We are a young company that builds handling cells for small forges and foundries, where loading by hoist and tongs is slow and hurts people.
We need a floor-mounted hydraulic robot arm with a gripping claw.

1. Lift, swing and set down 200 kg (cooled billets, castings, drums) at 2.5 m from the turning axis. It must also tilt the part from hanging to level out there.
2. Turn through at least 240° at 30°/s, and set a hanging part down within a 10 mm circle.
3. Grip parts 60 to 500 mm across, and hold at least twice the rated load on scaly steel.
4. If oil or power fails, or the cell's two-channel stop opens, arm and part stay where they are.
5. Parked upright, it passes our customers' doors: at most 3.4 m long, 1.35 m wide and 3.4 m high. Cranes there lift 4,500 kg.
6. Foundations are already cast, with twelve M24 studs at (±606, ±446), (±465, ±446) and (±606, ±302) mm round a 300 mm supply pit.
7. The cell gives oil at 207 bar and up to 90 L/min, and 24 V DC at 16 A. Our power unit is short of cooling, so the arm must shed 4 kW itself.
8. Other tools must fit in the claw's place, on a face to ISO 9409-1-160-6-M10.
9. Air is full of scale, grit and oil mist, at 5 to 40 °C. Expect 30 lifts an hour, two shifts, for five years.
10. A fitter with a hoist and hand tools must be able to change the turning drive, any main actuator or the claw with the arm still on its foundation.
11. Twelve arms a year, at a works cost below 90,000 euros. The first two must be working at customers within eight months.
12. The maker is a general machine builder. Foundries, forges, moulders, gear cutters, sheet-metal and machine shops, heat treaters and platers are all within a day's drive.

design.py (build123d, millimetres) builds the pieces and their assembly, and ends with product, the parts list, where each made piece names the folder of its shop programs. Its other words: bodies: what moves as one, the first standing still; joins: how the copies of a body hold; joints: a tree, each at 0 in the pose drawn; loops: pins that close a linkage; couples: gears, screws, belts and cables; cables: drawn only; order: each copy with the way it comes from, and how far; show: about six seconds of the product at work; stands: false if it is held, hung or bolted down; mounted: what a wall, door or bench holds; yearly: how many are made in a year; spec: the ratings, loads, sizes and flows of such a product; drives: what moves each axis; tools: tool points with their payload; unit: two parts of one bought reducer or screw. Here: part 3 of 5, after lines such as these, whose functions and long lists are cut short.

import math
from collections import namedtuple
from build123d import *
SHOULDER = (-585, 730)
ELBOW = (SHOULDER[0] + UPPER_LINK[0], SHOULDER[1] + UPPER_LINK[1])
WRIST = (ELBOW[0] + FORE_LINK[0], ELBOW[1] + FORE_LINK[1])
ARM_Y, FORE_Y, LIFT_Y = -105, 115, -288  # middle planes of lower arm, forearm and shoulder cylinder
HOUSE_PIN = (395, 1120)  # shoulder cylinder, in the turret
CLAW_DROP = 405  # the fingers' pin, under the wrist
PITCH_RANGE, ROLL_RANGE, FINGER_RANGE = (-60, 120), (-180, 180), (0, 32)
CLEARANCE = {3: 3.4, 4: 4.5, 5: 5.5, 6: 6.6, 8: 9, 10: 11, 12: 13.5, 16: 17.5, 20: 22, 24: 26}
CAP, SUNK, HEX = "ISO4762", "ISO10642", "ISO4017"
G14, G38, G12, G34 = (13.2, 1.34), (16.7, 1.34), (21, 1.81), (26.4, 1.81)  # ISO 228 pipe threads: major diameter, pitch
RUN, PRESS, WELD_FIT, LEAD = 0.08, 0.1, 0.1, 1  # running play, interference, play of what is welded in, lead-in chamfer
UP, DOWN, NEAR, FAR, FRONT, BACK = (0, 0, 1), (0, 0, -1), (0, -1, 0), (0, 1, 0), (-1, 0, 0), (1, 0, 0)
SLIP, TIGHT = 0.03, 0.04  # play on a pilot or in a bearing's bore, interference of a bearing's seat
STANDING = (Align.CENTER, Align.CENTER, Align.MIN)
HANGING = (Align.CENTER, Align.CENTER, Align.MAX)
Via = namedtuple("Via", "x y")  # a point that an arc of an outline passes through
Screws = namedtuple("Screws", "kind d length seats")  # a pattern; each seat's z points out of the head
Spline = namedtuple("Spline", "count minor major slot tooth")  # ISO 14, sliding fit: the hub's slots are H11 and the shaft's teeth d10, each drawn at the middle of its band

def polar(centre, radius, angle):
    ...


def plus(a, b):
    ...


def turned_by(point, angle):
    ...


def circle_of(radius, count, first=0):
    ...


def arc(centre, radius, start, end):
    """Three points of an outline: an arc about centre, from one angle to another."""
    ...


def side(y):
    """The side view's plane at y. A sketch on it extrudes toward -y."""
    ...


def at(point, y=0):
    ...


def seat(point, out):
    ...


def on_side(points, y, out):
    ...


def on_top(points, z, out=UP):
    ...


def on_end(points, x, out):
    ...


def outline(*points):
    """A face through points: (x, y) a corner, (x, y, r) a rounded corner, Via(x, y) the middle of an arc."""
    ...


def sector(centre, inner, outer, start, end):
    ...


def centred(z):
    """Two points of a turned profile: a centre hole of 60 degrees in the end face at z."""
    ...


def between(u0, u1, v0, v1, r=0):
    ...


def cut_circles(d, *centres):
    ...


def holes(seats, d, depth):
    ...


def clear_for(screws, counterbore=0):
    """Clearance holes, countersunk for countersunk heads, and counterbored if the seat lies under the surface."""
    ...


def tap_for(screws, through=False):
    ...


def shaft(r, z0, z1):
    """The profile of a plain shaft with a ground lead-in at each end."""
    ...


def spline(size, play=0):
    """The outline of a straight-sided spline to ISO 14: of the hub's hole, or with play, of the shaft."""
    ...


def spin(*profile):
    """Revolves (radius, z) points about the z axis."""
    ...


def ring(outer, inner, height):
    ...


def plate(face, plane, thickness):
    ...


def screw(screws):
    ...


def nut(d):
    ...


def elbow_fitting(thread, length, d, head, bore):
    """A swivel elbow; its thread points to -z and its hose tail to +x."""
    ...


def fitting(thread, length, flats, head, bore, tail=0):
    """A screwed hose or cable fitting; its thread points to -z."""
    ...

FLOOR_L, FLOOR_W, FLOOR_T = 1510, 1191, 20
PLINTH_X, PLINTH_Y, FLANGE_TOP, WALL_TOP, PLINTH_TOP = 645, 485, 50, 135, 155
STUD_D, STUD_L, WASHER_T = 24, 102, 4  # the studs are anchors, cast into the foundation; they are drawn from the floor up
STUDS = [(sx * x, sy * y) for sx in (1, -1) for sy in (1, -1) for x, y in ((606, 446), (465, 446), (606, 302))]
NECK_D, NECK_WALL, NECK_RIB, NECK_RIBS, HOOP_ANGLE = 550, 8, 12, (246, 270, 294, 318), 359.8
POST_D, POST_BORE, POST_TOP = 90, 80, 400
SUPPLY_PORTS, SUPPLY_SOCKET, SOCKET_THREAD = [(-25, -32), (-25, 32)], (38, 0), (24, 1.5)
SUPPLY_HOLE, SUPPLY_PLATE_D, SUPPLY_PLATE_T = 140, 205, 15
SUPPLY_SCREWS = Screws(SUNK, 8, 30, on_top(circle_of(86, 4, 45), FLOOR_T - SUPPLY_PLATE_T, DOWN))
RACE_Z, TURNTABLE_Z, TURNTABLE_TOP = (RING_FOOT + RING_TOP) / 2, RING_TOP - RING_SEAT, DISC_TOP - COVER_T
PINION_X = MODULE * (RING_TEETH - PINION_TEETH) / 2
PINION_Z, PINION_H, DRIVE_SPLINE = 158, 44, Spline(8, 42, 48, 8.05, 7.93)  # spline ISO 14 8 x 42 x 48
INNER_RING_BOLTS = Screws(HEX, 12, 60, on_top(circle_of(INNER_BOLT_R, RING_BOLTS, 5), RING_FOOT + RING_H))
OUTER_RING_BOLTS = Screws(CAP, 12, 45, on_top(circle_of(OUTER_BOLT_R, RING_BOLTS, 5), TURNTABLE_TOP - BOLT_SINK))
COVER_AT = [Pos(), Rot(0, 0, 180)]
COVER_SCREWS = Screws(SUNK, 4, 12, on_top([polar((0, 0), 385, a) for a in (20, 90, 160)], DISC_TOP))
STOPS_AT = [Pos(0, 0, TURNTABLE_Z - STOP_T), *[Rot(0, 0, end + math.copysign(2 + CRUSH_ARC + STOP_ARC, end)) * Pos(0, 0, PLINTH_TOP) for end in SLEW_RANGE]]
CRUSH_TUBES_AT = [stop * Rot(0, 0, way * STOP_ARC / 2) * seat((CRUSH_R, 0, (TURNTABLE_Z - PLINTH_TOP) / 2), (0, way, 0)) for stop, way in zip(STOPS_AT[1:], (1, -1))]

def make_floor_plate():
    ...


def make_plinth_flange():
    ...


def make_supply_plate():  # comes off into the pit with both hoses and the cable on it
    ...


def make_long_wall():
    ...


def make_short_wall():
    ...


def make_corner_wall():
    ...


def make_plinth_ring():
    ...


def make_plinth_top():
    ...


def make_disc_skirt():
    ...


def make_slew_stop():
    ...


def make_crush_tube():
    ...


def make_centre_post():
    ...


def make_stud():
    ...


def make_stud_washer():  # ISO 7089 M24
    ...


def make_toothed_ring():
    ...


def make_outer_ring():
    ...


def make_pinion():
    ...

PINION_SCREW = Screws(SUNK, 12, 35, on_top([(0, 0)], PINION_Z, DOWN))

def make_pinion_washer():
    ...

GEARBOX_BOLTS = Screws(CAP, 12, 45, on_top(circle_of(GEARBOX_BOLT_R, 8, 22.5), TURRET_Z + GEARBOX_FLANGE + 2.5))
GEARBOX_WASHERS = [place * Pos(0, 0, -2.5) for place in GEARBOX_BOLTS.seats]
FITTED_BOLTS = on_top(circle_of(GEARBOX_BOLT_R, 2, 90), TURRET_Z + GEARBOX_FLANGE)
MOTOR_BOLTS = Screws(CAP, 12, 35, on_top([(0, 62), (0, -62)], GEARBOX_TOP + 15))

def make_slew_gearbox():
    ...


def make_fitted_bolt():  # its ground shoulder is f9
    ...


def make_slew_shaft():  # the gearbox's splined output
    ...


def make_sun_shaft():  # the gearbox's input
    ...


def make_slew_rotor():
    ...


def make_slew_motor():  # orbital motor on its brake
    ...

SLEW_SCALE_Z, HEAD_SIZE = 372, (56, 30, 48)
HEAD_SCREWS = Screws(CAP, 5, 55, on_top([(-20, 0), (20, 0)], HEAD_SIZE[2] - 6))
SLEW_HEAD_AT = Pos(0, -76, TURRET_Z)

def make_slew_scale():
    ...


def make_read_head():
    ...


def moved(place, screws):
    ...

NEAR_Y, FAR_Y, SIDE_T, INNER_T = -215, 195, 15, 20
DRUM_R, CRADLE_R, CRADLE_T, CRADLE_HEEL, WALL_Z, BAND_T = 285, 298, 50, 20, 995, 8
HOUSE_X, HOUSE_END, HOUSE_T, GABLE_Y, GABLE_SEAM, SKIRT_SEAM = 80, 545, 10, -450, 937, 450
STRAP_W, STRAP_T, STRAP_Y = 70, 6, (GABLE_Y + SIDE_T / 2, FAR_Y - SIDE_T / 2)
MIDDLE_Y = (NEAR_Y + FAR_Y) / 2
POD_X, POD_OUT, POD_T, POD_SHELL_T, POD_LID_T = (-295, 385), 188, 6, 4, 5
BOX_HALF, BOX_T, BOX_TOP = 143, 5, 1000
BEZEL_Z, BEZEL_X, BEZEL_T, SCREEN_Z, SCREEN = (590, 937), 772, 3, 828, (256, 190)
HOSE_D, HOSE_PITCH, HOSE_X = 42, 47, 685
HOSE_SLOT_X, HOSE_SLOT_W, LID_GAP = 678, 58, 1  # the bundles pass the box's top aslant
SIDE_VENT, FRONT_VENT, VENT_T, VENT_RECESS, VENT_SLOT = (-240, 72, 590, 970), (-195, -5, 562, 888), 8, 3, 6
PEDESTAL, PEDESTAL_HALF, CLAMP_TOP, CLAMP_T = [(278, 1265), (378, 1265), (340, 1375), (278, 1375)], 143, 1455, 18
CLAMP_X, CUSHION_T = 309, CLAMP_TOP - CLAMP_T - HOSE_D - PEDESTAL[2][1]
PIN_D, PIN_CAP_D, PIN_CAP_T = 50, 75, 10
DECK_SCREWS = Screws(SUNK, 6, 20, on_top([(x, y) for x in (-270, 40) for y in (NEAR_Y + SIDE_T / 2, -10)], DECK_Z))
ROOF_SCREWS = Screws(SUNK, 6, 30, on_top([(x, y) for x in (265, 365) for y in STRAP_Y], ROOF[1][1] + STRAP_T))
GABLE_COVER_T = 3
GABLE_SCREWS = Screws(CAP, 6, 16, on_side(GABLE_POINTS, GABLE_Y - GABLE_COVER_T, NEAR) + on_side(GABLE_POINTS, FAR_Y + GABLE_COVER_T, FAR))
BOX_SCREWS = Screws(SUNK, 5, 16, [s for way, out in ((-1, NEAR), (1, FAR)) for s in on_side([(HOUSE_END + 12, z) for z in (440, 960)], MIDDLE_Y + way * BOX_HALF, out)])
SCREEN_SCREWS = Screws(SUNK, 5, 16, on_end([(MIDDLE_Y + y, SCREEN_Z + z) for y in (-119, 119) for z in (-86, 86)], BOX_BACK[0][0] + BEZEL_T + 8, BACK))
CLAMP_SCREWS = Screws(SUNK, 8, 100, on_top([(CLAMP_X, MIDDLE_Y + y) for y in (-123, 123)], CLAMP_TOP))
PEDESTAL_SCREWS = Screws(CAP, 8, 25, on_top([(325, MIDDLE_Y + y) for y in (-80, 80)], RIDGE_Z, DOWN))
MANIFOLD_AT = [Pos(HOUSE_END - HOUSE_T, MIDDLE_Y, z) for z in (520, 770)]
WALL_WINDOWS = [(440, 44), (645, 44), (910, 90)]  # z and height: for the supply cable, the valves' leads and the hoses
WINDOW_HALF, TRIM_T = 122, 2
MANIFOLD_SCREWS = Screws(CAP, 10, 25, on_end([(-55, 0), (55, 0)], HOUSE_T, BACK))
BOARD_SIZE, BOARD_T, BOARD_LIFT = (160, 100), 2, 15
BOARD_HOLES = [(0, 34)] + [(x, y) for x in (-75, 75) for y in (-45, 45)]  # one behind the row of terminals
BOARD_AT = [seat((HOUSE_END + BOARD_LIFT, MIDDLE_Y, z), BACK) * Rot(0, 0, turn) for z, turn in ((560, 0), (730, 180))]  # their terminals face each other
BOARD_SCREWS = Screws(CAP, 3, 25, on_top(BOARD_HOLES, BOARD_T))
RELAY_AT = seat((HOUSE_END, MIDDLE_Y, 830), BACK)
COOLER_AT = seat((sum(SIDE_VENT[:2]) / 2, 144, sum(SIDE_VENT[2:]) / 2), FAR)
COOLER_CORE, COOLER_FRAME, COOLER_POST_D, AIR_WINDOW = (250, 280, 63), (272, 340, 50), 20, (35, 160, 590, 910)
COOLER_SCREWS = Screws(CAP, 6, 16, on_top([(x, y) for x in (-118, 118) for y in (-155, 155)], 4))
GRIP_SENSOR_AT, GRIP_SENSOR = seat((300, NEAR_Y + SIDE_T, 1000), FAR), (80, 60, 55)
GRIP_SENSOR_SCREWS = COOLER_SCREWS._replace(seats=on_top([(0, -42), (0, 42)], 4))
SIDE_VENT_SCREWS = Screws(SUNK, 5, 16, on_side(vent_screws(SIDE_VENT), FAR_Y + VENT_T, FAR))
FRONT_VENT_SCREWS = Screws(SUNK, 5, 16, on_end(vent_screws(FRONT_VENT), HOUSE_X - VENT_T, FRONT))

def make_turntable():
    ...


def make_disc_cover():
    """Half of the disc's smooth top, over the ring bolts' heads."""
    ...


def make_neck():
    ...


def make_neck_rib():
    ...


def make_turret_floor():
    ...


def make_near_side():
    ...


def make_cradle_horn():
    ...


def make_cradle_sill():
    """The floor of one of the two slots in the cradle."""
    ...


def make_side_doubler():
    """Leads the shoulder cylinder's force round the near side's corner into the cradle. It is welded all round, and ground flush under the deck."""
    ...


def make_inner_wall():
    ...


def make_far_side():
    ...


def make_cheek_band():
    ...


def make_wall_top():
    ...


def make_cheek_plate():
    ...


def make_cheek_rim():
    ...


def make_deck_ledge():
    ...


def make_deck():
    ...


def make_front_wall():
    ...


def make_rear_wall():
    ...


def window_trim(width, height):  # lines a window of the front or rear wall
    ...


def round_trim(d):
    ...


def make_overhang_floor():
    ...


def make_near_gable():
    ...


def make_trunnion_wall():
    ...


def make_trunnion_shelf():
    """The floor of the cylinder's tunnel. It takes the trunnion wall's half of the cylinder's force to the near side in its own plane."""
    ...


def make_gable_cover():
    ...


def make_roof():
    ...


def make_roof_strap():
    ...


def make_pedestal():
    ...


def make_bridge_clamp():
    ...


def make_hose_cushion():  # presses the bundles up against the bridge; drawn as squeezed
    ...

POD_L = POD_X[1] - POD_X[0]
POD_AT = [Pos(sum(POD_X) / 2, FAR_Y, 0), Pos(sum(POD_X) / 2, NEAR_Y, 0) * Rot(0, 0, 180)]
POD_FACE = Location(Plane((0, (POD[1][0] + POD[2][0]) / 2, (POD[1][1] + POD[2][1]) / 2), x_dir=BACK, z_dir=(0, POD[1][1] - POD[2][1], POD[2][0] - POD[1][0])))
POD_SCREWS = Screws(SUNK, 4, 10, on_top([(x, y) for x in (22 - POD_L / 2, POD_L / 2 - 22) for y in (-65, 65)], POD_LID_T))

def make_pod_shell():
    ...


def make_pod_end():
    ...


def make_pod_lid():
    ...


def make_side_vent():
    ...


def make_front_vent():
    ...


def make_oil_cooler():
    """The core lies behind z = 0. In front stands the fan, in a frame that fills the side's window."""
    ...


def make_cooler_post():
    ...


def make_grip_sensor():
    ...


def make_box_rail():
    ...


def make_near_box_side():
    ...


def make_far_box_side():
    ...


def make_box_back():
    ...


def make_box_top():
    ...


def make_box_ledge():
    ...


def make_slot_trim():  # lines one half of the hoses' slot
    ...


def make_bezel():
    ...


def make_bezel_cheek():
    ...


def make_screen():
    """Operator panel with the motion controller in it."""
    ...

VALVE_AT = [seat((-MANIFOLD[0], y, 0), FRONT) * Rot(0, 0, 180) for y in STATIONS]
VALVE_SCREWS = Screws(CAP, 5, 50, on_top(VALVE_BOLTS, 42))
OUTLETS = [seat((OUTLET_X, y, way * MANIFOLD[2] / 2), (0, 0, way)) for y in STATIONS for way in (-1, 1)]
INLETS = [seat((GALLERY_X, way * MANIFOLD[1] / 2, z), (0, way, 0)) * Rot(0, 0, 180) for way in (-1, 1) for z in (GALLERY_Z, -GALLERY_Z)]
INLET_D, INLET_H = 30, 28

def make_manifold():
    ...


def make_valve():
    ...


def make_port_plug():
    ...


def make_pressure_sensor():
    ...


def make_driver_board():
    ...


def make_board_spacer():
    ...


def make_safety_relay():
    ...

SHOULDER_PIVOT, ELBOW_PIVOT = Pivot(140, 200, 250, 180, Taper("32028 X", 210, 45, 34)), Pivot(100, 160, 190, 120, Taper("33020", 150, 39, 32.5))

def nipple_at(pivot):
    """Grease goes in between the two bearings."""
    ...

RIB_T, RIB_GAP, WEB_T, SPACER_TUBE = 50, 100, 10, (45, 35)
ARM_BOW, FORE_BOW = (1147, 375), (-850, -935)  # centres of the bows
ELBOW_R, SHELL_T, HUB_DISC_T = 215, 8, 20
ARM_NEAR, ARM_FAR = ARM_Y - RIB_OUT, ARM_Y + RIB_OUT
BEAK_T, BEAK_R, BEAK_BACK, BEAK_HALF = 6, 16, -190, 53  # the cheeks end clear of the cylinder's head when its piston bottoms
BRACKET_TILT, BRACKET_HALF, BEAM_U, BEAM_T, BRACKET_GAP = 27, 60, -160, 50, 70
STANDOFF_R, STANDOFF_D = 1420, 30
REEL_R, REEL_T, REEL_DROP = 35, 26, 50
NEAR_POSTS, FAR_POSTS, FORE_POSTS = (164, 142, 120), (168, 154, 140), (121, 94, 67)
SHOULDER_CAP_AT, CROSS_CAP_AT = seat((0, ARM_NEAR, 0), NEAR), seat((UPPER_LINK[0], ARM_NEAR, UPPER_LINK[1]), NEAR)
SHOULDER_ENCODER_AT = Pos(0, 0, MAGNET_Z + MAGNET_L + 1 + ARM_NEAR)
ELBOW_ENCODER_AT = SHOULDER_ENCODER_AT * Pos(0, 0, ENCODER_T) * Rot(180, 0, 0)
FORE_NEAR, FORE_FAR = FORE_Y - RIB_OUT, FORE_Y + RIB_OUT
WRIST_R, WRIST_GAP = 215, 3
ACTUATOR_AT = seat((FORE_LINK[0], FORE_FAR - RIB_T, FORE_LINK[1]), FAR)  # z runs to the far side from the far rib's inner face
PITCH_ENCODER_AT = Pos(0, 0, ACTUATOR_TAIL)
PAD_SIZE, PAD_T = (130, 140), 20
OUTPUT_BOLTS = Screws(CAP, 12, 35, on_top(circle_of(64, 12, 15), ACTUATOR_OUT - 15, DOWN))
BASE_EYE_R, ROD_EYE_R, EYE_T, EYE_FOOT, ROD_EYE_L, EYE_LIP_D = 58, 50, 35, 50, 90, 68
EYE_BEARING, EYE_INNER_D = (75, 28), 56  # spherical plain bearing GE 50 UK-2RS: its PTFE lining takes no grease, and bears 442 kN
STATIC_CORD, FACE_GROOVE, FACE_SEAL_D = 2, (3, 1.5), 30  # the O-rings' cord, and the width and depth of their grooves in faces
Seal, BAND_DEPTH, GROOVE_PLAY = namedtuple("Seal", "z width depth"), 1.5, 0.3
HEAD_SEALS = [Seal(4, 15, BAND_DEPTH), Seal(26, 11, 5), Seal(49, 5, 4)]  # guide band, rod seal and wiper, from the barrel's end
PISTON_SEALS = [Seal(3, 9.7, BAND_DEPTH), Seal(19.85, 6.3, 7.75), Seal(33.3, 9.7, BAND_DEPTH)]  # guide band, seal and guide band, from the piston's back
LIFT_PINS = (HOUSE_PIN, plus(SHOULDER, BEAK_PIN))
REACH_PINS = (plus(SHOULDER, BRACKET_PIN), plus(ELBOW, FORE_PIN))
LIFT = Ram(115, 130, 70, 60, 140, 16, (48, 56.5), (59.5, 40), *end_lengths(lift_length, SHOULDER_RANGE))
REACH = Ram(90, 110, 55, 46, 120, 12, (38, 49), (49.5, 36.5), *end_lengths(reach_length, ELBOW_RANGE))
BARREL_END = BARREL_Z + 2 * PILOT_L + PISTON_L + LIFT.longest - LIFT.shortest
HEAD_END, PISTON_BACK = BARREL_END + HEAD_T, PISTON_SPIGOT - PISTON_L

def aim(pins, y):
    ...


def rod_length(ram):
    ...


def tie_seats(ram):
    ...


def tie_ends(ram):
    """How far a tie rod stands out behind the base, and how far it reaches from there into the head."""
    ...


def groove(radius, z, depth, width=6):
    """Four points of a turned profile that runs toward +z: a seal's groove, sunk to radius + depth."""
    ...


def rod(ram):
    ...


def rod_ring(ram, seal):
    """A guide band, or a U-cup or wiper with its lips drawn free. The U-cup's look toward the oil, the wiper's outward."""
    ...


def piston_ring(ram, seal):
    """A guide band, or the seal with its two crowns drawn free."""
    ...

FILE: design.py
def make_elbow_rod():
    return rod(REACH)


# The four cylinder pins: where each lies, its ends, its eye's y, the room to each side of the eye, and what the spacer leaves of that as play.
#   The rod's eye places each cylinder. The rear eye floats on its pin, by more than the width of its welded fork scatters.
CrossPin = namedtuple("CrossPin", "at near far eye room play")
CROSS_PINS = {
    "House": CrossPin(HOUSE_PIN, GABLE_Y - GABLE_COVER_T, FAR_Y + GABLE_COVER_T, LIFT_Y, NEAR_Y - LIFT_Y, 0.6),
    "Beak": CrossPin(LIFT_PINS[1], LIFT_Y - BEAK_HALF - 20, ARM_FAR + 12, LIFT_Y, BEAK_HALF, 0.3),
    "Bracket": CrossPin(REACH_PINS[0], ARM_NEAR - RIB_T, FORE_Y + BRACKET_GAP + RIB_T, FORE_Y, BRACKET_GAP, 1.2),
    "Forearm": CrossPin(REACH_PINS[1], FORE_NEAR - PAD_T, FORE_FAR + PAD_T, FORE_Y, RIB_GAP / 2, 0.3),
}
PIN_CAP_SCREW = Screws(SUNK, 10, 30, on_top([(0, 0)], PIN_CAP_T))


def cross_pin(pin):
    length = pin.far - pin.near
    with BuildPart() as part:
        spin(*shaft((PIN_D - RUN) / 2, 0, length))
        for end in (Pos(0, 0, length), Rot(180, 0, 0)):
            tap_for(moved(end, PIN_CAP_SCREW))
    return part.part


def eye_spacer(pin):
    """Meets the bearing's inner ring only, and leaves the eye its 6 degrees of tilt."""
    return ring(EYE_INNER_D, PIN_D + 0.3, pin.room - EYE_T / 2 - pin.play)


def make_house_pin():
    return cross_pin(CROSS_PINS["House"])


def make_beak_pin():
    return cross_pin(CROSS_PINS["Beak"])


def make_bracket_pin():
    return cross_pin(CROSS_PINS["Bracket"])


def make_forearm_pin():
    return cross_pin(CROSS_PINS["Forearm"])


def make_house_spacer():
    return eye_spacer(CROSS_PINS["House"])


def make_beak_spacer():
    return eye_spacer(CROSS_PINS["Beak"])


def make_bracket_spacer():
    return eye_spacer(CROSS_PINS["Bracket"])


def make_forearm_spacer():
    return eye_spacer(CROSS_PINS["Forearm"])


def make_pin_cap():
    with BuildPart() as part:
        spin((0, 0), (PIN_CAP_D / 2, 0), (PIN_CAP_D / 2, PIN_CAP_T - 3), (PIN_CAP_D / 2 - 3, PIN_CAP_T), (0, PIN_CAP_T))
        clear_for(PIN_CAP_SCREW)
    return part.part


# ================================================================ wrist, about the point where pitch and roll cross
DRUM_Y, WRIST_DISC_T, LUG_T, LUG_HALF = (-105, 47), 15, 30, 100
PLATFORM_Z, PLATFORM_T, PLATFORM_D, PLATFORM_LOW = -240, 15, 440, -305
SADDLE_X, SADDLE_T, SADDLE_Z, SADDLE_TAB, SADDLE_Y = 170, 10, -160, 44, (-105, 62)
LUG_Y = DRUM_Y[0] - WRIST_DISC_T
UNDER_Z = PLATFORM_Z - PLATFORM_T
BEARING_Z, BEARING_SIZE = (-293, -265), (115, 178, 240)  # crossed-roller ring RU 178X
SPINDLE_D, TOOL_Z, YELLOW_T, YELLOW_D = 56, -309, 20, 360
UNION_SEALS, UNION_GROOVES, UNION_PORTS, UNION_PORT_R, ROLL_MOTOR_TOP = (-247, -263, -279), (-255, -271), (-14, 14), 66, -112
UNION_D, ROLL_MOTOR_D, ROLL_SPLINE, SPLINE_L, SPLINE_TURN = 150, 92, Spline(6, 23, 28, 6.04, 5.95), 30, 30  # spline ISO 14 6 x 23 x 28
ROLL_FLANGE_D, ROLL_FLANGE_T = 100, 20  # the motor's flange has its ports; it swings outside the far rib's rim, and the body beside the rib
UNION_RELIEF = (55, 92, 2)  # radii and depth of the room for the inner ring
ROLL_PILOT, UNION_RIM, ROLL_BRAKE = 6, 126, (116, 90, 42)  # a spigot centres the inner ring on the spindle, and a rim the outer ring on the housing
UNION_LOW = BEARING_Z[0] + ROLL_PILOT + 1
LUG_CAP_SCREW = Screws(SUNK, 8, 55, on_top([(0, 0)], 12))
LUG_CAP_AT = seat((0, LUG_Y - LUG_T, 0), NEAR)
OUTPUT_AT = seat((0, FORE_FAR - RIB_T - FORE_Y, 0), FAR)
ROLL_OUTER_SCREWS = Screws(CAP, 8, 40, on_top(circle_of(108.5, 12, 15), BEARING_Z[0] + 9, DOWN))
ROLL_INNER_SCREWS = Screws(CAP, 8, 25, on_top(circle_of(69.5, 12, 15), TOOL_Z + 9, DOWN))
ROLL_MOTOR_SCREWS = Screws(CAP, 8, 50, on_top(circle_of(42, 4, 45), UNION_LOW + 9, DOWN))
TOOL_HOLES, TOOL_DOWEL, TOOL_RIM, TOOL_RECESS = circle_of(80, 6), (0, 80), 200, (100, 6)  # ISO 9409-1-160-6-M10
TOOL_SCREWS = Screws(CAP, 10, 35, on_top(TOOL_HOLES, TOOL_Z - YELLOW_T, DOWN))
DOWEL, KEY_HOLE = (10, 20), 18  # the screws go in through holes in the claw's cheeks and fingers, so that it comes off in one piece
OIL_WAYS = on_top([(-20, 0), (20, 0)], TOOL_Z + TOOL_RECESS[1], DOWN)
ROLL_SCALE_D, ROLL_SCALE_Z, ROLL_SCALE_T = 255, TOOL_Z + 7, 8  # on the spindle's rim
TOOLING_HOLES = [(0, -60), (0, 60)]  # hold the yellow flange on the mill
ROLL_HEAD_AT = Pos(-(ROLL_SCALE_D + HEAD_SIZE[1]) / 2 - 1, 0, UNDER_Z) * Rot(180, 0, 0) * Rot(0, 0, 90)


def make_wrist_shell():
    """Open underneath, where the roll motor stands in it."""
    gap = math.degrees(math.asin(62 / WRIST_R))
    return plate(sector((0, 0), WRIST_R - SHELL_T, WRIST_R, gap - 90, 270 - gap), side(DRUM_Y[1]), DRUM_Y[1] - DRUM_Y[0])


def make_wrist_disc():
    with BuildPart() as part:
        with BuildSketch(side(DRUM_Y[0])):
            Circle(WRIST_R)
        extrude(amount=WRIST_DISC_T)
        clear_for(moved(OUTPUT_AT, OUTPUT_BOLTS))
        tap_for(moved(LUG_CAP_AT, LUG_CAP_SCREW), through=True)
    return part.part


def make_wrist_rim():
    return plate(sector((0, 0), WRIST_R - 22, WRIST_R, -56, 236), side(LUG_Y), 10)


def make_wrist_lug():
    with BuildPart() as part:
        with BuildSketch(side(LUG_Y)):
            add(outline((-LUG_HALF, PLATFORM_Z), (LUG_HALF, PLATFORM_Z), (LUG_HALF, LUG_HALF, 55), (-LUG_HALF, LUG_HALF, 55)))
            cut_circles(150, (0, 0))
        extrude(amount=LUG_T)
    return part.part


def make_lug_cap():
    with BuildPart() as part:
        spin((0, -4), (74.5, -4), (74.5, 0), (86, 0), (86, 6), (83, 9), (63, 9), (60, 12), (0, 12))
        clear_for(LUG_CAP_SCREW)
    return part.part


def hose_notch():
    return between(135, PLATFORM_D, -HOSE_D / 2 - 3, HOSE_D / 2 + 3, 12)


def make_platform():
    with BuildPart() as part:
        with BuildSketch(Plane.XY.offset(UNDER_Z)):
            Circle(PLATFORM_D / 2)
            cut_circles(UNION_D + 0.4, (0, 0))
            add(hose_notch(), mode=Mode.SUBTRACT)
        extrude(amount=PLATFORM_T)
        tap_for(ROLL_OUTER_SCREWS, through=True)
        tap_for(moved(ROLL_HEAD_AT, HEAD_SCREWS), through=True)
    return part.part


def make_platform_ring():
    with BuildPart() as part:
        with BuildSketch(Plane.XY.offset(UNDER_Z - 30)):
            Circle(PLATFORM_D / 2)
            cut_circles(PLATFORM_D - 60, (0, 0))
            add(hose_notch(), mode=Mode.SUBTRACT)
        extrude(amount=30)
    return part.part


def make_platform_step():
    return ring(410, 370, UNDER_Z - 30 - PLATFORM_LOW)


def make_saddle():
    top = -math.sqrt(WRIST_R**2 - SADDLE_X**2) - 0.2
    y0, y1 = SADDLE_Y
    return plate(outline((y0, PLATFORM_Z), (y1, PLATFORM_Z), (y1, SADDLE_Z), (SADDLE_TAB, SADDLE_Z), (SADDLE_TAB, top), (-SADDLE_TAB, top), (-SADDLE_TAB, SADDLE_Z), (y0, SADDLE_Z)), Plane.YZ, SADDLE_T)


def make_saddle_side():
    rise = math.degrees(math.asin(-SADDLE_Z / (WRIST_R + WRIST_GAP)))
    return plate(outline((-SADDLE_X, PLATFORM_Z), (SADDLE_X, PLATFORM_Z), (SADDLE_X, SADDLE_Z), *arc((0, 0), WRIST_R + WRIST_GAP, -rise, rise - 180), (-SADDLE_X, SADDLE_Z)), side(0), SADDLE_T)


def make_union_housing():
    bore, seat_r, face, (spigot, relief, depth) = SPINDLE_D / 2, (BEARING_SIZE[2] + SLIP) / 2, BEARING_Z[1], UNION_RELIEF
    with BuildPart() as part:
        spin((bore + LEAD, UNION_LOW), (spigot, UNION_LOW), (spigot, face + depth), (relief, face + depth), (relief, face), (seat_r, face), (seat_r, face - ROLL_PILOT), (UNION_RIM, face - ROLL_PILOT),
             (UNION_RIM, UNDER_Z), (UNION_D / 2, UNDER_Z), (UNION_D / 2, PLATFORM_Z - LEAD), (UNION_D / 2 - LEAD, PLATFORM_Z), (bore, PLATFORM_Z), (bore, UNION_LOW + 3))
        clear_for(ROLL_OUTER_SCREWS)
        clear_for(ROLL_MOTOR_SCREWS, 9)
        for angle, z in zip(UNION_PORTS, UNION_GROOVES):  # oil ways, slanted from the top to the spindle's grooves
            run, drop = UNION_PORT_R - bore, PLATFORM_Z - z
            holes([Rot(0, 0, angle) * Location(Plane((UNION_PORT_R, 0, PLATFORM_Z), z_dir=(run, 0, drop))) * Pos(0, 0, 8)], 6, math.hypot(run, drop) + 12)
    return part.part


def make_roll_spindle():
    r, top, shoulder = (SPINDLE_D - RUN) / 2, PLATFORM_Z - 1, BEARING_Z[0]
    rim, recess, floor, spigot = TOOL_RIM / 2, TOOL_RECESS[0] / 2, TOOL_Z + TOOL_RECESS[1], (BEARING_SIZE[0] - SLIP) / 2
    cuts = sorted([(z, -2.45, 4.15) for z in UNION_SEALS] + [(z, -2, 6) for z in UNION_GROOVES])
    with BuildPart() as part:
        spin((0, floor), (recess, floor), (recess, TOOL_Z + 0.5), (recess + 0.5, TOOL_Z), (rim - LEAD, TOOL_Z), (rim, TOOL_Z + LEAD), (rim, shoulder - 1), (86, shoulder - 1), (86, shoulder),
             (spigot, shoulder), (spigot, shoulder + ROLL_PILOT - LEAD), (spigot - LEAD, shoulder + ROLL_PILOT), (r, shoulder + ROLL_PILOT),
             *[p for z, depth, width in cuts for p in groove(r, z, depth, width)], (r, top - 2), (r - LEAD, top), (0, top))
        holes(on_top([(0, 0)], top), ROLL_SPLINE[1], SPLINE_L + 6)
        extrude(Plane.XY.offset(top) * Rot(0, 0, SPLINE_TURN) * spline(ROLL_SPLINE), SPLINE_L, dir=DOWN, mode=Mode.SUBTRACT)
        clear_for(ROLL_INNER_SCREWS, 9)
        holes(on_top(TOOL_HOLES + [TOOL_DOWEL], TOOL_Z, DOWN), 10, 20)
        holes(OIL_WAYS, G14[0], 13)
        for way, z in zip(OIL_WAYS, UNION_GROOVES):
            x = way.position.X
            holes([way], 6, z - floor + 2)
            holes([seat((math.copysign(r, x), 0, z), BACK if x > 0 else FRONT)], 4.2, r - abs(x))
    return part.part


def make_roll_outer_ring():
    (z0, z1), (_, race, outer) = BEARING_Z, BEARING_SIZE
    r, middle = race / 2 + 0.05, (z0 + z1) / 2
    with BuildPart() as part:
        spin((r, z0), (outer / 2, z0), (outer / 2, z1), (r, z1), (r, middle + 6), (r + 6, middle), (r, middle - 6))
        clear_for(ROLL_OUTER_SCREWS, 9)
    return part.part


def make_roll_inner_ring():
    (z0, z1), (bore, race, _) = BEARING_Z, BEARING_SIZE
    r, middle = race / 2 - 0.05, (z0 + z1) / 2
    with BuildPart() as part:
        spin((bore / 2, z0), (r, z0), (r, middle - 6), (r + 6, middle), (r, middle + 6), (r, z1), (bore / 2, z1))
        tap_for(ROLL_INNER_SCREWS, through=True)
    return part.part


def make_roll_motor():  # orbital motor under its brake
    flange, body, step = ROLL_FLANGE_D / 2, ROLL_MOTOR_D / 2, PLATFORM_Z + ROLL_FLANGE_T
    with BuildPart() as part:
        spin((15.05, PLATFORM_Z), (flange, PLATFORM_Z), (flange, step), (body, step), (body, ROLL_MOTOR_TOP - 4), (body - 4, ROLL_MOTOR_TOP), (0, ROLL_MOTOR_TOP),
             (0, -179.9), (25.05, -179.9), (25.05, -200.1), (15.05, -200.1))
        with BuildSketch(Plane.XY.offset(ROLL_MOTOR_TOP - 4)):
            RectangleRounded(*ROLL_BRAKE[:2], 40)
        extrude(amount=-ROLL_BRAKE[2])
        tap_for(ROLL_MOTOR_SCREWS)
    return part.part


def make_roll_shaft():  # the motor's splined output
    with BuildPart() as part:
        spin((0, PLATFORM_Z), (15, PLATFORM_Z), (15, -200), (25, -200), (25, -180), (0, -180))
        extrude(Plane.XY.offset(PLATFORM_Z) * Rot(0, 0, SPLINE_TURN) * spline(ROLL_SPLINE, 0.02), SPLINE_L, dir=DOWN)
    return part.part


def make_roll_scale():
    return ring(ROLL_SCALE_D, TOOL_RIM + RUN, ROLL_SCALE_T)


# ================================================================ claw, about the fingers' pin; the finger on +x is drawn
HUB_TOP = CLAW_DROP + TOOL_Z - YELLOW_T
HUB_HALF, HUB_GAP, HUB_T, CLAW_PIN_D, SMALL_PIN = 95, 50, 50, 40, 16
FINGER_HALF, FINGER_T, FINGER_BOW, FINGER_R, KNUCKLE_D, KNUCKLE_BORE = 41, 15, (50, -368), 412, 80, 48
FINGER_GAP, FINGER_BACK_T, FINGER_BLOCK = FINGER_HALF - FINGER_T, 6, (64, 114, -40, 40)
FINGER_SLOT, FINGER_SLOT_W = ((185, -20), (312, -112), (385, -305)), 20
FINGER_WEB_T, OPENING_W, SLOT_OPENINGS = 6, 16, ((0, 0.14), (0.88, 1))  # a web at the slot's bottom ties its two sides together, and leaves these shares of its length open
FINGER_CLAMP = (80, 0)  # a hole behind the hub's cheek, which holds each plate while its slot is milled
GRIP_PINS, TIP_PIN, EAR_PIN, LEVER_PIN = ((165, 50), (380, -360)), (380, -425), (398, -197), (108, -27)  # the lever's is from the tip's
TILT_PINS = (EAR_PIN, plus(TIP_PIN, LEVER_PIN))
TIP_HALF, TIP_T, TIP_BUSH_D, LUG_GAP = 54, 12, 24, 13
GRIP_FACE, GRIP_PAD_T, PAD_GROOVE, CARRIER_T = -75, 10, (8, 4), 20
TOOTH_PITCH, TOOTH_H, PAD_SPOT_D = 4, 1.7, 16  # the pads' fields are serrated into points
WIDE_PAD, LOW_PAD, PAD_PITCH, PAD_Z = (94, 104), (94, 62), 102, (-105, -195)
CARRIER_BACK = GRIP_FACE + GRIP_PAD_T + CARRIER_T
PAD_AT = [seat((GRIP_FACE, y, z), FRONT) for y, z in ((-PAD_PITCH, PAD_Z[0]), (0, PAD_Z[0]), (PAD_PITCH, PAD_Z[0]), (0, PAD_Z[1]))]
PAD_SCREWS = Screws(SUNK, 6, 20, on_top([(-33, 0), (33, 0)], -2))
HUB_SCREWS = Screws(SUNK, 12, 45, on_top([(x, y * (HUB_GAP + HUB_T / 2)) for y in (1, -1) for x in (-65, 65)], HUB_TOP + YELLOW_T))
KEEPER_SCREWS = Screws(SUNK, 6, 45, on_side([(-20, 50), (20, 50)], HUB_GAP + HUB_T + 30, FAR))
DIVIDER, DIVIDER_NECK, PILOT_D, PILOT_BORE, STAB = (136, 44, 20), (76, 15), TOOL_RECESS[0] - RUN, 80, (8, 12)
DIVIDER_SCREWS = Screws(CAP, 6, 30, on_top([(-60, 0), (60, 0)], HUB_TOP - DIVIDER[2], DOWN))
GRIP_LENGTHS = [math.dist(GRIP_PINS[0], turned_by(GRIP_PINS[1], -a)) for a in FINGER_RANGE]
TILT_LENGTHS = [math.dist(EAR_PIN, plus(TIP_PIN, turned_by(LEVER_PIN, a))) for a in FINGER_RANGE]
SmallRam = namedtuple("SmallRam", "pins body depth rod bore rear_eye rod_eye piston stroke")
GRIP_RAM = SmallRam(GRIP_PINS, (26, 295), 54, 32, 40, 2 * LUG_GAP - 1, 2 * FINGER_GAP - 1, 150, GRIP_LENGTHS[1] - GRIP_LENGTHS[0])
TILT_RAM = SmallRam(TILT_PINS, (22, 165), 49, 25, 40, 2 * FINGER_GAP - 1, 2 * LUG_GAP - 1, 145, TILT_LENGTHS[1] - TILT_LENGTHS[0])
SMALL_PISTON_L = 18


def make_yellow_flange():
    with BuildPart() as part:
        with BuildSketch(Plane.XY.offset(HUB_TOP)):
            Circle(YELLOW_D / 2)
            cut_circles(PILOT_D - 2 * TIGHT, (0, 0))
            cut_circles(CLEARANCE[TOOL_SCREWS.d], *TOOL_HOLES)
            cut_circles(DOWEL[0], TOOL_DOWEL)
            cut_circles(CLEARANCE[6], *TOOLING_HOLES)
        extrude(amount=YELLOW_T)
        clear_for(HUB_SCREWS)
        tap_for(DIVIDER_SCREWS)
    return part.part


def make_tool_pilot():  # centres the claw in the spindle's recess
    return bush(PILOT_D, PILOT_BORE, YELLOW_T + TOOL_RECESS[1] - 0.5)


def make_flow_divider():  # its neck plugs onto the spindle's two oil couplings as the claw is fitted
    with BuildPart() as part:
        with Locations((0, 0, HUB_TOP)):
            Box(*DIVIDER, align=HANGING)
            Cylinder(DIVIDER_NECK[0] / 2, DIVIDER_NECK[1], align=STANDING)
        holes(on_top([(way.position.X, 0) for way in OIL_WAYS], HUB_TOP + DIVIDER_NECK[1]), STAB[0] + 0.1, STAB[1])
        clear_for(DIVIDER_SCREWS)
    return part.part


def make_cylinder_lug():
    x, z = GRIP_PINS[0]
    with BuildPart() as part:
        with BuildSketch(side(TIP_T / 2)):
            add(outline((x - 34, HUB_TOP), *arc(GRIP_PINS[0], 19, 205, 375), (x + 12, HUB_TOP)))
            cut_circles(SMALL_PIN, GRIP_PINS[0])
        extrude(amount=TIP_T)
    return part.part


def make_hub_cheek():
    with BuildPart() as part:
        with BuildSketch(side(HUB_GAP + HUB_T)):
            add(outline((-HUB_HALF, HUB_TOP), *arc((0, 0), HUB_HALF, 180, 360), (HUB_HALF, HUB_TOP)))
            cut_circles(CLAW_PIN_D, (0, 0))
        extrude(amount=HUB_T)
        tap_for(HUB_SCREWS)
        tap_for(KEEPER_SCREWS)
        holes(on_top(TOOL_HOLES[1:3], HUB_TOP), KEY_HOLE, HUB_TOP + HUB_HALF)
    return part.part


def make_pin_keeper():
    """The raised block on each cheek, which shuts the fingers' pin in."""
    y = HUB_GAP + HUB_T
    with BuildPart() as part:
        with BuildSketch(Plane.YZ.offset(-55)):
            add(outline((y, HUB_TOP - 1), (y + 30, HUB_TOP - 1), (y + 30, 10), (y + 4, -45), (y, -45)))
        extrude(amount=110)
        clear_for(KEEPER_SCREWS)
    return part.part


def make_finger_pin():
    end = HUB_GAP + HUB_T - 0.3
    with BuildPart() as part:
        spin(*shaft((CLAW_PIN_D - 0.05) / 2, -end, end))
    return part.part


def finger_plate(y, with_eye):
    root = [(62, -48), (62, polar(FINGER_BOW, FINGER_R, 90)[1])]
    slot = Edge.make_three_point_arc(*FINGER_SLOT)
    with BuildPart() as part:
        with BuildSketch(side(y)):
            add(outline(*([(20, -48), (20, root[1][1])] if with_eye else root), *arc(FINGER_BOW, FINGER_R, 88, 21), (415, -240), Via(422, -320), *arc(TIP_PIN, 38, 10, -190),
                        (352, -330), Via(286, -145), (130, -54)))
            if with_eye:
                Circle(56)
                cut_circles(KNUCKLE_D + 0.4, (0, 0))
            for opening in SLOT_OPENINGS:
                SlotArc(slot.trim(*opening), OPENING_W, mode=Mode.SUBTRACT)
            cut_circles(SMALL_PIN, GRIP_PINS[1], EAR_PIN)
            cut_circles(TIP_BUSH_D, TIP_PIN)
            cut_circles(CLEARANCE[6], FINGER_CLAMP)
        extrude(amount=FINGER_T)
        with BuildSketch(side(y if y > 0 else y - FINGER_WEB_T)):
            SlotArc(slot, FINGER_SLOT_W)
        extrude(amount=FINGER_T - FINGER_WEB_T, mode=Mode.SUBTRACT)
    return part.part


def make_long_finger_plate():
    return finger_plate(FINGER_HALF, True)


def make_short_finger_plate():
    return finger_plate(-FINGER_GAP, False)


def make_knuckle_plate():  # doubles the finger's root between knuckle and block
    with BuildPart() as part:
        with BuildSketch(side(FINGER_GAP)):
            add(outline((FINGER_BLOCK[0], FINGER_BLOCK[2]), (FINGER_BLOCK[0], FINGER_BLOCK[3]), *arc((0, 0), KNUCKLE_D / 2 + 10, 80, 280)))
            cut_circles(KNUCKLE_D + 0.4, (0, 0))
        extrude(amount=20)
    return part.part


def make_finger_block():
    with BuildPart() as part:
        with BuildSketch(side(FINGER_GAP)):
            add(between(*FINGER_BLOCK))
        extrude(amount=2 * FINGER_GAP)
        holes(on_top(TOOL_HOLES[:1], HUB_TOP), KEY_HOLE, HUB_TOP - FINGER_BLOCK[2])
    return part.part


def make_finger_back():
    return plate(sector(FINGER_BOW, FINGER_R - FINGER_BACK_T, FINGER_R, 32, 61), side(FINGER_GAP), 2 * FINGER_GAP)


def bush(outer, bore, length):
    r = outer / 2
    with BuildPart() as part:
        spin((bore / 2 + 0.5, 0), (r - 0.5, 0), (r, 1.5), (r, length - 1.5), (r - 0.5, length), (bore / 2 + 0.5, length), (bore / 2, length - 0.5), (bore / 2, 0.5))
    return part.part


def make_knuckle():
    return bush(KNUCKLE_D, KNUCKLE_BORE, HUB_GAP - 1.4)


def make_knuckle_bush():
    return bush(KNUCKLE_BORE + PRESS * 0.8, CLAW_PIN_D + PRESS * 0.8, HUB_GAP - 0.4)


def make_tip_bush():
    return bush(TIP_BUSH_D + PRESS * 0.45, SMALL_PIN + 0.02, 2 * (TIP_HALF - TIP_T) - 0.8)


def make_tip_plate():
    with BuildPart() as part:
        with BuildSketch(side(TIP_T / 2)):
            add(outline(*arc((0, 0), 42, -8, 180), (CARRIER_BACK, -50), (CARRIER_BACK, -228), (CARRIER_BACK + 6, -228), (14, -135)))
            cut_circles(SMALL_PIN, (0, 0))
        extrude(amount=TIP_T)
    return part.part


def make_tip_lever():
    with BuildPart() as part:
        with BuildSketch(side(TIP_T / 2)):
            add(outline((CARRIER_BACK, -92), (CARRIER_BACK, -172), *arc(LEVER_PIN, 20, -56, 118)))
            cut_circles(SMALL_PIN, LEVER_PIN)
        extrude(amount=TIP_T)
    return part.part


def make_pad_carrier():
    wide, top, low, end = PAD_PITCH + WIDE_PAD[0] / 2 + 4, PAD_Z[0] + WIDE_PAD[1] / 2 + 3, PAD_Z[0] - WIDE_PAD[1] / 2 - 3, PAD_Z[1] - LOW_PAD[1] / 2 - 4
    half = [(wide, top, 3), (wide, low, 3), (TIP_HALF, low), (TIP_HALF, end, 3)]
    with BuildPart() as part:
        with BuildSketch(Plane.YZ.offset(GRIP_FACE + GRIP_PAD_T)):
            add(outline(*half, *[(-y, *rest) for y, *rest in half[::-1]]))
        extrude(amount=CARRIER_T)
        for place in PAD_AT:
            tap_for(moved(place, PAD_SCREWS))
    return part.part


def pad_grooves(size):
    return [TOOTH_PITCH * round((length + PAD_GROOVE[0]) / 6 / TOOTH_PITCH) for length in size[:2]]


def serrations(length, wide_groove):
    """The places of the V-grooves across one side of a pad."""
    count = math.floor(length / 2 / TOOTH_PITCH)
    return [k * TOOTH_PITCH for k in range(-count, count + 1) if abs(k * TOOTH_PITCH) != wide_groove]


def grip_pad(size):
    """A hard pad, grooved into three by three fields of points that bite into the work; their tips are at z = 0."""
    with BuildPart() as part:
        Box(*size, GRIP_PAD_T, align=HANGING)
        for plane, length, place in zip((Plane.XZ, Plane.YZ), size, pad_grooves(size)):
            with BuildSketch(plane):
                with Locations((-place, 0), (place, 0)):
                    Rectangle(PAD_GROOVE[0], 2 * PAD_GROOVE[1])
                for u in serrations(length, place):
                    add(outline((u - TOOTH_H, 0), (u, -TOOTH_H), (u + TOOTH_H, 0)))
            extrude(amount=max(size), both=True, mode=Mode.SUBTRACT)
        clear_for(PAD_SCREWS)
        with Locations(*PAD_SCREWS.seats):
            Cylinder(PAD_SPOT_D / 2, GRIP_PAD_T, align=STANDING, mode=Mode.SUBTRACT)
    return part.part


def make_wide_pad():
    return grip_pad(WIDE_PAD)


def make_low_pad():
    return grip_pad(LOW_PAD)


def claw_pin(grip):
    """Headed, with a groove for a DIN 6799 clip; the head bears at z = 0."""
    r = (SMALL_PIN - 0.06) / 2
    with BuildPart() as part:
        spin((0, -3), (10.5, -3), (11, -2.5), (11, 0), (r, 0), *groove(r, grip + 1.05, 6 - r, 1.5), (r, grip + 4), (r - LEAD, grip + 5), *centred(grip + 5))
    return part.part


def make_lug_pin():
    return claw_pin(2 * (LUG_GAP + TIP_T))


def make_ram_pin():
    return claw_pin(2 * FINGER_HALF)


def make_tip_pin():
    return claw_pin(2 * TIP_HALF)


def make_pin_clip():  # DIN 6799 12
    with BuildPart() as part:
        with BuildSketch():
            Circle(11.5)
            cut_circles(12, (0, 0))
            add(between(0, 12, -5.2, 5.2), mode=Mode.SUBTRACT)
        extrude(amount=1.3)
    return part.part


def small_eye(z, width):
    with BuildSketch(side(width / 2)) as sketch:
        with Locations((0, z)):
            Circle(15)
        cut_circles(SMALL_PIN, (0, z))
    return sketch.sketch


def small_body(ram):
    """The bore is as long as the stroke: the pistons are the claw's stops, and all four rephase each time it opens."""
    start, end = ram.body
    with BuildPart() as part:
        with BuildSketch(Plane.XY.offset(start)):
            RectangleRounded(ram.depth, 2 * FINGER_GAP - 3, 4)
        extrude(amount=end - start)
        with Locations((0, 0, 10)):
            Box(22, 22, start - 10, align=STANDING)
        extrude(small_eye(0, ram.rear_eye), ram.rear_eye)
        holes([Pos(0, 0, end)], ram.rod + 0.1, end - ram.piston)
        holes([Pos(0, 0, ram.piston + max(ram.stroke, 0))], ram.bore, abs(ram.stroke) + SMALL_PISTON_L)
    return part.part


def small_rod(ram):
    length = math.dist(*ram.pins)
    with BuildPart() as part:
        spin((0, ram.piston - SMALL_PISTON_L), (ram.bore / 2 - 0.05, ram.piston - SMALL_PISTON_L), (ram.bore / 2 - 0.05, ram.piston), (ram.rod / 2, ram.piston), (ram.rod / 2, length - 9), (0, length - 9))
        extrude(small_eye(length, ram.rod_eye), ram.rod_eye)
    return part.part


ARM, FORE, HAND = at(SHOULDER), at(ELBOW), at(WRIST, FORE_Y)
CLAW = HAND * Pos(0, 0, -CLAW_DROP)
FINGERS = [CLAW, CLAW * Rot(0, 0, 180)]
TIPS = [finger * at(TIP_PIN) for finger in FINGERS]
TO_NEAR, TO_FAR, FLIP = seat((0, 0, 0), NEAR), seat((0, 0, 0), FAR), Rot(180, 0, 0)
PIVOTS = [ARM * TO_NEAR, FORE * TO_NEAR]
SLEW_DRIVE = Pos(PINION_X, 0, 0)
MAIN_PORTS = [manifold * port for manifold in MANIFOLD_AT for port in INLETS]
WORK_PORTS, PLUGGED = [manifold * port for manifold in MANIFOLD_AT for port in OUTLETS], (3, 8, 9)  # the brake's second port, and both of the vent valve's
NIPPLES = [pivot_at * nipple_at(pivot) for pivot_at, pivot in zip(PIVOTS, (SHOULDER_PIVOT, ELBOW_PIVOT))]
LIFT_AT, REACH_AT = aim(LIFT_PINS, LIFT_Y), aim(REACH_PINS, FORE_Y) * Rot(0, 0, 180)
LIFT_ROD = LIFT_AT * Pos(0, 0, math.dist(*LIFT_PINS) - ROD_EYE_L - rod_length(LIFT))
REACH_ROD = REACH_AT * Pos(0, 0, math.dist(*REACH_PINS) - ROD_EYE_L - rod_length(REACH))
RAMS = [(LIFT, LIFT_AT), (REACH, REACH_AT)]
ROD_EYES = [LIFT_AT * Pos(0, 0, math.dist(*LIFT_PINS)) * FLIP, REACH_AT * Pos(0, 0, math.dist(*REACH_PINS)) * FLIP]
PIN_ENDS = [seat((pin.at[0], y, pin.at[1]), out) for pin in CROSS_PINS.values() for y, out in ((pin.near, NEAR), (pin.far, FAR))]
ENCODERS = [ARM * SHOULDER_CAP_AT * SHOULDER_ENCODER_AT, ARM * CROSS_CAP_AT * ELBOW_ENCODER_AT, FORE * ACTUATOR_AT * PITCH_ENCODER_AT]
READ_HEADS = [SLEW_HEAD_AT, HAND * ROLL_HEAD_AT]
RAM_PINS = [finger * at(p, -FINGER_HALF) * TO_FAR for finger in FINGERS for p in (GRIP_PINS[1], EAR_PIN)]
LUG_PINS = [finger * at(p, -LUG_GAP - TIP_T) * TO_FAR for p in (GRIP_PINS[0], TILT_PINS[1]) for finger in FINGERS]
TIP_PINS = [tip * Pos(0, -TIP_HALF, 0) * TO_FAR for tip in TIPS]
CLIPS = [pin * Pos(0, 0, 2 * half + 0.4) for pins, half in ((LUG_PINS, LUG_GAP + TIP_T), (RAM_PINS, FINGER_HALF), (TIP_PINS, TIP_HALF)) for pin in pins]


def each(piece, places):
    return [place * piece for place in places]


def fitted(screws, *frames):
    return each(screw(screws), [frame * place for frame in frames or [Pos()] for place in screws.seats])


def tie_rods(ram, place):
    behind, reach = tie_ends(ram)
    return each(ring(ram.tie, 0, behind + reach), [place * s * Pos(0, 0, -reach) for s in tie_seats(ram)])


def head_ring(ram, place, k):
    return place * Pos(0, 0, BARREL_END + HEAD_SEALS[k].z + GROOVE_PLAY / 2) * rod_ring(ram, HEAD_SEALS[k])

def piston_rings(ram, place, *numbers):
    return each(piston_ring(ram, PISTON_SEALS[numbers[0]]), [place * Pos(0, 0, PISTON_BACK + PISTON_SEALS[k].z + GROOVE_PLAY / 2) for k in numbers])


def in_face(places):
    """The middles of O-rings that lie in grooves of these faces."""
    return [place * Pos(0, 0, -FACE_GROOVE[1] / 2) for place in places]


def spacer_places(pin):
    return [seat((pin.at[0], pin.eye + way * pin.room, pin.at[1]), (0, -way, 0)) for way in (-1, 1)]


def reel_at(link, centre, angle, y):
    """On a standoff, hanging toward the centre of the link's bow."""
    return link * at(polar(centre, STANDOFF_R, angle), y + REEL_T / 2) * TO_NEAR * Rot(0, 0, angle + 180)


REELS = [
    reel_at(ARM, ARM_BOW, NEAR_POSTS[1], ARM_NEAR - 30), reel_at(ARM, ARM_BOW, FAR_POSTS[0], ARM_FAR + 22),
    reel_at(FORE, FORE_BOW, FORE_POSTS[1], FORE_NEAR - 22), reel_at(FORE, FORE_BOW, FORE_POSTS[1], FORE_FAR + 22),
]


def middle_of(vent):
    return ((vent[0] + vent[1]) / 2, (vent[2] + vent[3]) / 2)


if __name__ == "__main__":
    assembly = Compound(children=[
        Pos() * make_floor_plate(),  # Floor plate-1
        *each(make_stud(), on_top(STUDS, 0)),  # Stud
        *each(make_stud_washer(), on_top(STUDS, FLANGE_TOP)),  # Stud washer
        *each(nut(STUD_D), on_top(STUDS, FLANGE_TOP + WASHER_T)),  # Stud nut
        Pos() * make_plinth_flange(),  # Plinth flange-1
        *each(make_long_wall(), [seat((0, way * PLINTH_Y, (FLANGE_TOP + WALL_TOP) / 2), (0, way, 0)) for way in (-1, 1)]),  # Long wall
        *each(make_short_wall(), [seat((way * PLINTH_X, 0, (FLANGE_TOP + WALL_TOP) / 2), (way, 0, 0)) for way in (-1, 1)]),  # Short wall
        *each(make_corner_wall(), [Pos(0, 0, (FLANGE_TOP + WALL_TOP) / 2) * Rot(*turn) for turn in ((0, 0, 0), (180, 0, 0), (0, 0, 180), (0, 180, 0))]),  # Corner wall
        Pos(0, 0, FLANGE_TOP) * make_plinth_ring(),  # Plinth ring-1
        Pos() * make_plinth_top(),  # Plinth top-1
        Pos(0, 0, PLINTH_TOP) * Rot(0, 0, 180) * make_disc_skirt(),  # Disc skirt-1
        *each(make_slew_stop(), STOPS_AT),  # Slew stop
        *each(make_crush_tube(), CRUSH_TUBES_AT),  # Crush tube
        Pos(0, 0, WALL_TOP) * make_centre_post(),  # Centre post-1
        Pos(0, 0, POST_TOP - HOUSE_T) * round_trim(POST_BORE),  # Post trim-1
        Pos() * make_supply_plate(),  # Supply plate-1
        *fitted(SUPPLY_SCREWS),  # Supply screw
        *each(fitting(G34, SUPPLY_PLATE_T, 36, 16, 17), on_top(SUPPLY_PORTS, FLOOR_T)),  # Supply coupling
        Pos(*SUPPLY_SOCKET, FLOOR_T) * fitting(SOCKET_THREAD, SUPPLY_PLATE_T, 30, 14, 12, 20),  # Supply socket-1
        Pos() * make_toothed_ring(),  # Toothed ring-1
        Pos() * make_outer_ring(),  # Outer ring-1
        *fitted(INNER_RING_BOLTS),  # Inner ring bolt
        *fitted(OUTER_RING_BOLTS),  # Outer ring bolt
        SLEW_DRIVE * Pos(0, 0, PINION_Z) * make_pinion(),  # Pinion-1
        SLEW_DRIVE * make_pinion_washer(),  # Pinion washer-1
        *fitted(PINION_SCREW, SLEW_DRIVE),  # Pinion screw
        SLEW_DRIVE * make_slew_gearbox(),  # Slew gearbox-1
        SLEW_DRIVE * make_slew_shaft(),  # Slew shaft-1
        SLEW_DRIVE * make_sun_shaft(),  # Sun shaft-1
        SLEW_DRIVE * make_slew_motor(),  # Slew motor-1
        SLEW_DRIVE * make_slew_rotor(),  # Slew rotor-1
        *fitted(GEARBOX_BOLTS, SLEW_DRIVE),  # Gearbox bolt
        *each(ring(24, 13, 2.5), [SLEW_DRIVE * place for place in GEARBOX_WASHERS]),  # Gearbox washer
        *each(make_fitted_bolt(), [SLEW_DRIVE * place for place in FITTED_BOLTS]),  # Fitted bolt
        *fitted(MOTOR_BOLTS, SLEW_DRIVE),  # Motor bolt
        Pos(0, 0, SLEW_SCALE_Z) * make_slew_scale(),  # Slew scale-1
        *each(make_read_head(), READ_HEADS),  # Read head
        *fitted(HEAD_SCREWS, *READ_HEADS),  # Head screw

        Pos() * make_turntable(),  # Turntable-1
        *each(make_disc_cover(), COVER_AT),  # Disc cover
        *fitted(COVER_SCREWS, *COVER_AT),  # Cover screw
        Pos(0, 0, TURNTABLE_TOP) * Rot(0, 0, 180) * make_neck(),  # Neck-1
        *each(make_neck_rib(), [Pos(0, 0, z) * Rot(0, 0, 90) for z in NECK_RIBS]),  # Neck rib
        Pos() * make_turret_floor(),  # Turret floor-1
        Pos() * make_near_side(),  # Near side-1
        *each(make_cradle_horn(), [Pos(0, -k * CRADLE_T, 0) for k in (1, 2)]),  # Cradle horn
        *each(make_cradle_sill(), [Pos(0, -k * CRADLE_T, 0) for k in (0, 3)]),  # Cradle sill
        Pos() * make_side_doubler(),  # Side doubler-1
        Pos() * make_inner_wall(),  # Inner wall-1
        Pos() * make_far_side(),  # Far side-1
        Pos() * make_cheek_band(),  # Cheek band-1
        Pos() * make_wall_top(),  # Wall top-1
        Pos() * make_cheek_plate(),  # Cheek plate-1
        Pos() * make_cheek_rim(),  # Cheek rim-1
        Pos() * make_deck_ledge(),  # Deck ledge-1
        Pos() * make_deck(),  # Deck-1
        *fitted(DECK_SCREWS),  # Deck screw
        Pos() * make_front_wall(),  # Front wall-1
        Pos() * make_rear_wall(),  # Rear wall-1
        *each(window_trim(2 * WINDOW_HALF, WALL_WINDOWS[0][1]), [seat((HOUSE_END, MIDDLE_Y, z), BACK) for z, _ in WALL_WINDOWS[:2]]),  # Lead trim
        seat((HOUSE_END, MIDDLE_Y, WALL_WINDOWS[2][0]), BACK) * window_trim(2 * WINDOW_HALF, WALL_WINDOWS[2][1]),  # Hose trim-1
        on_end([middle_of(AIR_WINDOW)], HOUSE_X, FRONT)[0] * window_trim(AIR_WINDOW[1] - AIR_WINDOW[0], AIR_WINDOW[3] - AIR_WINDOW[2]),  # Cooler trim-1
        Pos() * make_overhang_floor(),  # Overhang floor-1
        Pos() * make_trunnion_shelf(),  # Trunnion shelf-1
        Pos() * make_trunnion_wall(),  # Trunnion wall-1
        Pos() * make_near_gable(),  # Near gable-1
        *each(make_gable_cover(), [Pos(), Pos(0, FAR_Y + GABLE_COVER_T - GABLE_Y, 0)]),  # Gable cover
        *fitted(GABLE_SCREWS),  # Gable screw
        Pos() * make_roof(),  # Roof-1
        *each(make_roof_strap(), [Pos(0, y - STRAP_Y[0], 0) for y in STRAP_Y]),  # Roof strap
        *fitted(ROOF_SCREWS),  # Roof screw
        Pos() * make_pedestal(),  # Pedestal-1
        *fitted(PEDESTAL_SCREWS),  # Pedestal screw
        Pos(CLAMP_X, MIDDLE_Y, PEDESTAL[2][1]) * make_hose_cushion(),  # Hose cushion-1
        Pos() * make_bridge_clamp(),  # Bridge clamp-1
        *fitted(CLAMP_SCREWS),  # Clamp screw
        *each(make_pod_shell(), POD_AT),  # Pod shell
        *each(make_pod_end(), [pod * Pos(way * (POD_L - POD_T) / 2, 0, 0) for pod in POD_AT for way in (-1, 1)]),  # Pod end
        *each(make_pod_lid(), [pod * POD_FACE for pod in POD_AT]),  # Pod lid
        *fitted(POD_SCREWS, *[pod * POD_FACE for pod in POD_AT]),  # Pod screw
        on_side([middle_of(SIDE_VENT)], FAR_Y, FAR)[0] * make_side_vent(),  # Side vent-1
        on_end([middle_of(FRONT_VENT)], HOUSE_X, FRONT)[0] * make_front_vent(),  # Front vent-1
        *fitted(SIDE_VENT_SCREWS) + fitted(FRONT_VENT_SCREWS),  # Vent screw
        *each(make_cooler_post(), [COOLER_AT * s * Pos(0, 0, -4) for s in COOLER_SCREWS.seats]),  # Cooler post
        COOLER_AT * make_oil_cooler(),  # Oil cooler-1
        *fitted(COOLER_SCREWS, COOLER_AT),  # Cooler screw
        GRIP_SENSOR_AT * make_grip_sensor(),  # Grip sensor-1
        *fitted(GRIP_SENSOR_SCREWS, GRIP_SENSOR_AT),  # Sensor screw
        *each(make_box_rail(), [Pos(0, MIDDLE_Y + way * (BOX_HALF - BOX_T - 10), 0) for way in (-1, 1)]),  # Box rail
        Pos() * make_near_box_side(),  # Near box side-1
        Pos() * make_far_box_side(),  # Far box side-1
        Pos() * make_box_back(),  # Box back-1
        Pos() * make_box_top(),  # Box top-1
        Pos() * make_box_ledge(),  # Box ledge-1
        *each(make_slot_trim(), [Pos(HOSE_SLOT_X, MIDDLE_Y, BOX_TOP) * Rot(0, 0, turn) for turn in (180, 0)]),  # Slot trim
        *fitted(BOX_SCREWS),  # Box screw
        Pos() * make_bezel(),  # Bezel-1
        *each(make_bezel_cheek(), [Pos(0, MIDDLE_Y + way * (BOX_HALF + 0.5 + BEZEL_T / 2), 0) for way in (-1, 1)]),  # Bezel cheek
        Pos() * make_screen(),  # Screen-1
        *fitted(SCREEN_SCREWS),  # Screen screw
        *each(make_manifold(), MANIFOLD_AT),  # Manifold
        *fitted(MANIFOLD_SCREWS, *MANIFOLD_AT),  # Manifold screw
        *each(make_valve(), [MANIFOLD_AT[0] * v for v in VALVE_AT]),  # Main valve
        MANIFOLD_AT[1] * VALVE_AT[0] * make_valve(),  # Vent valve-1
        *each(make_valve(), [MANIFOLD_AT[1] * v for v in VALVE_AT[1:]]),  # Wrist valve
        *fitted(VALVE_SCREWS, *[m * v for m in MANIFOLD_AT for v in VALVE_AT]),  # Valve screw
        *each(fitting(G38, 12, 22, 10, 10, 10), [port for k, port in enumerate(WORK_PORTS) if k not in PLUGGED]),  # Port fitting
        *each(make_port_plug(), [WORK_PORTS[k] for k in PLUGGED]),  # Port plug
        *each(elbow_fitting(G12, 14, INLET_D, INLET_H, 12), MAIN_PORTS[:4] + MAIN_PORTS[5:]),  # Main fitting
        MAIN_PORTS[4] * make_pressure_sensor(),  # Pressure sensor-1
        *each(make_driver_board(), BOARD_AT),  # Driver board
        *each(make_board_spacer(), [board * Pos(x, y, -BOARD_LIFT) for board in BOARD_AT for x, y in BOARD_HOLES]),  # Board spacer
        *fitted(BOARD_SCREWS, *BOARD_AT),  # Board screw
        RELAY_AT * make_safety_relay(),  # Safety relay-1
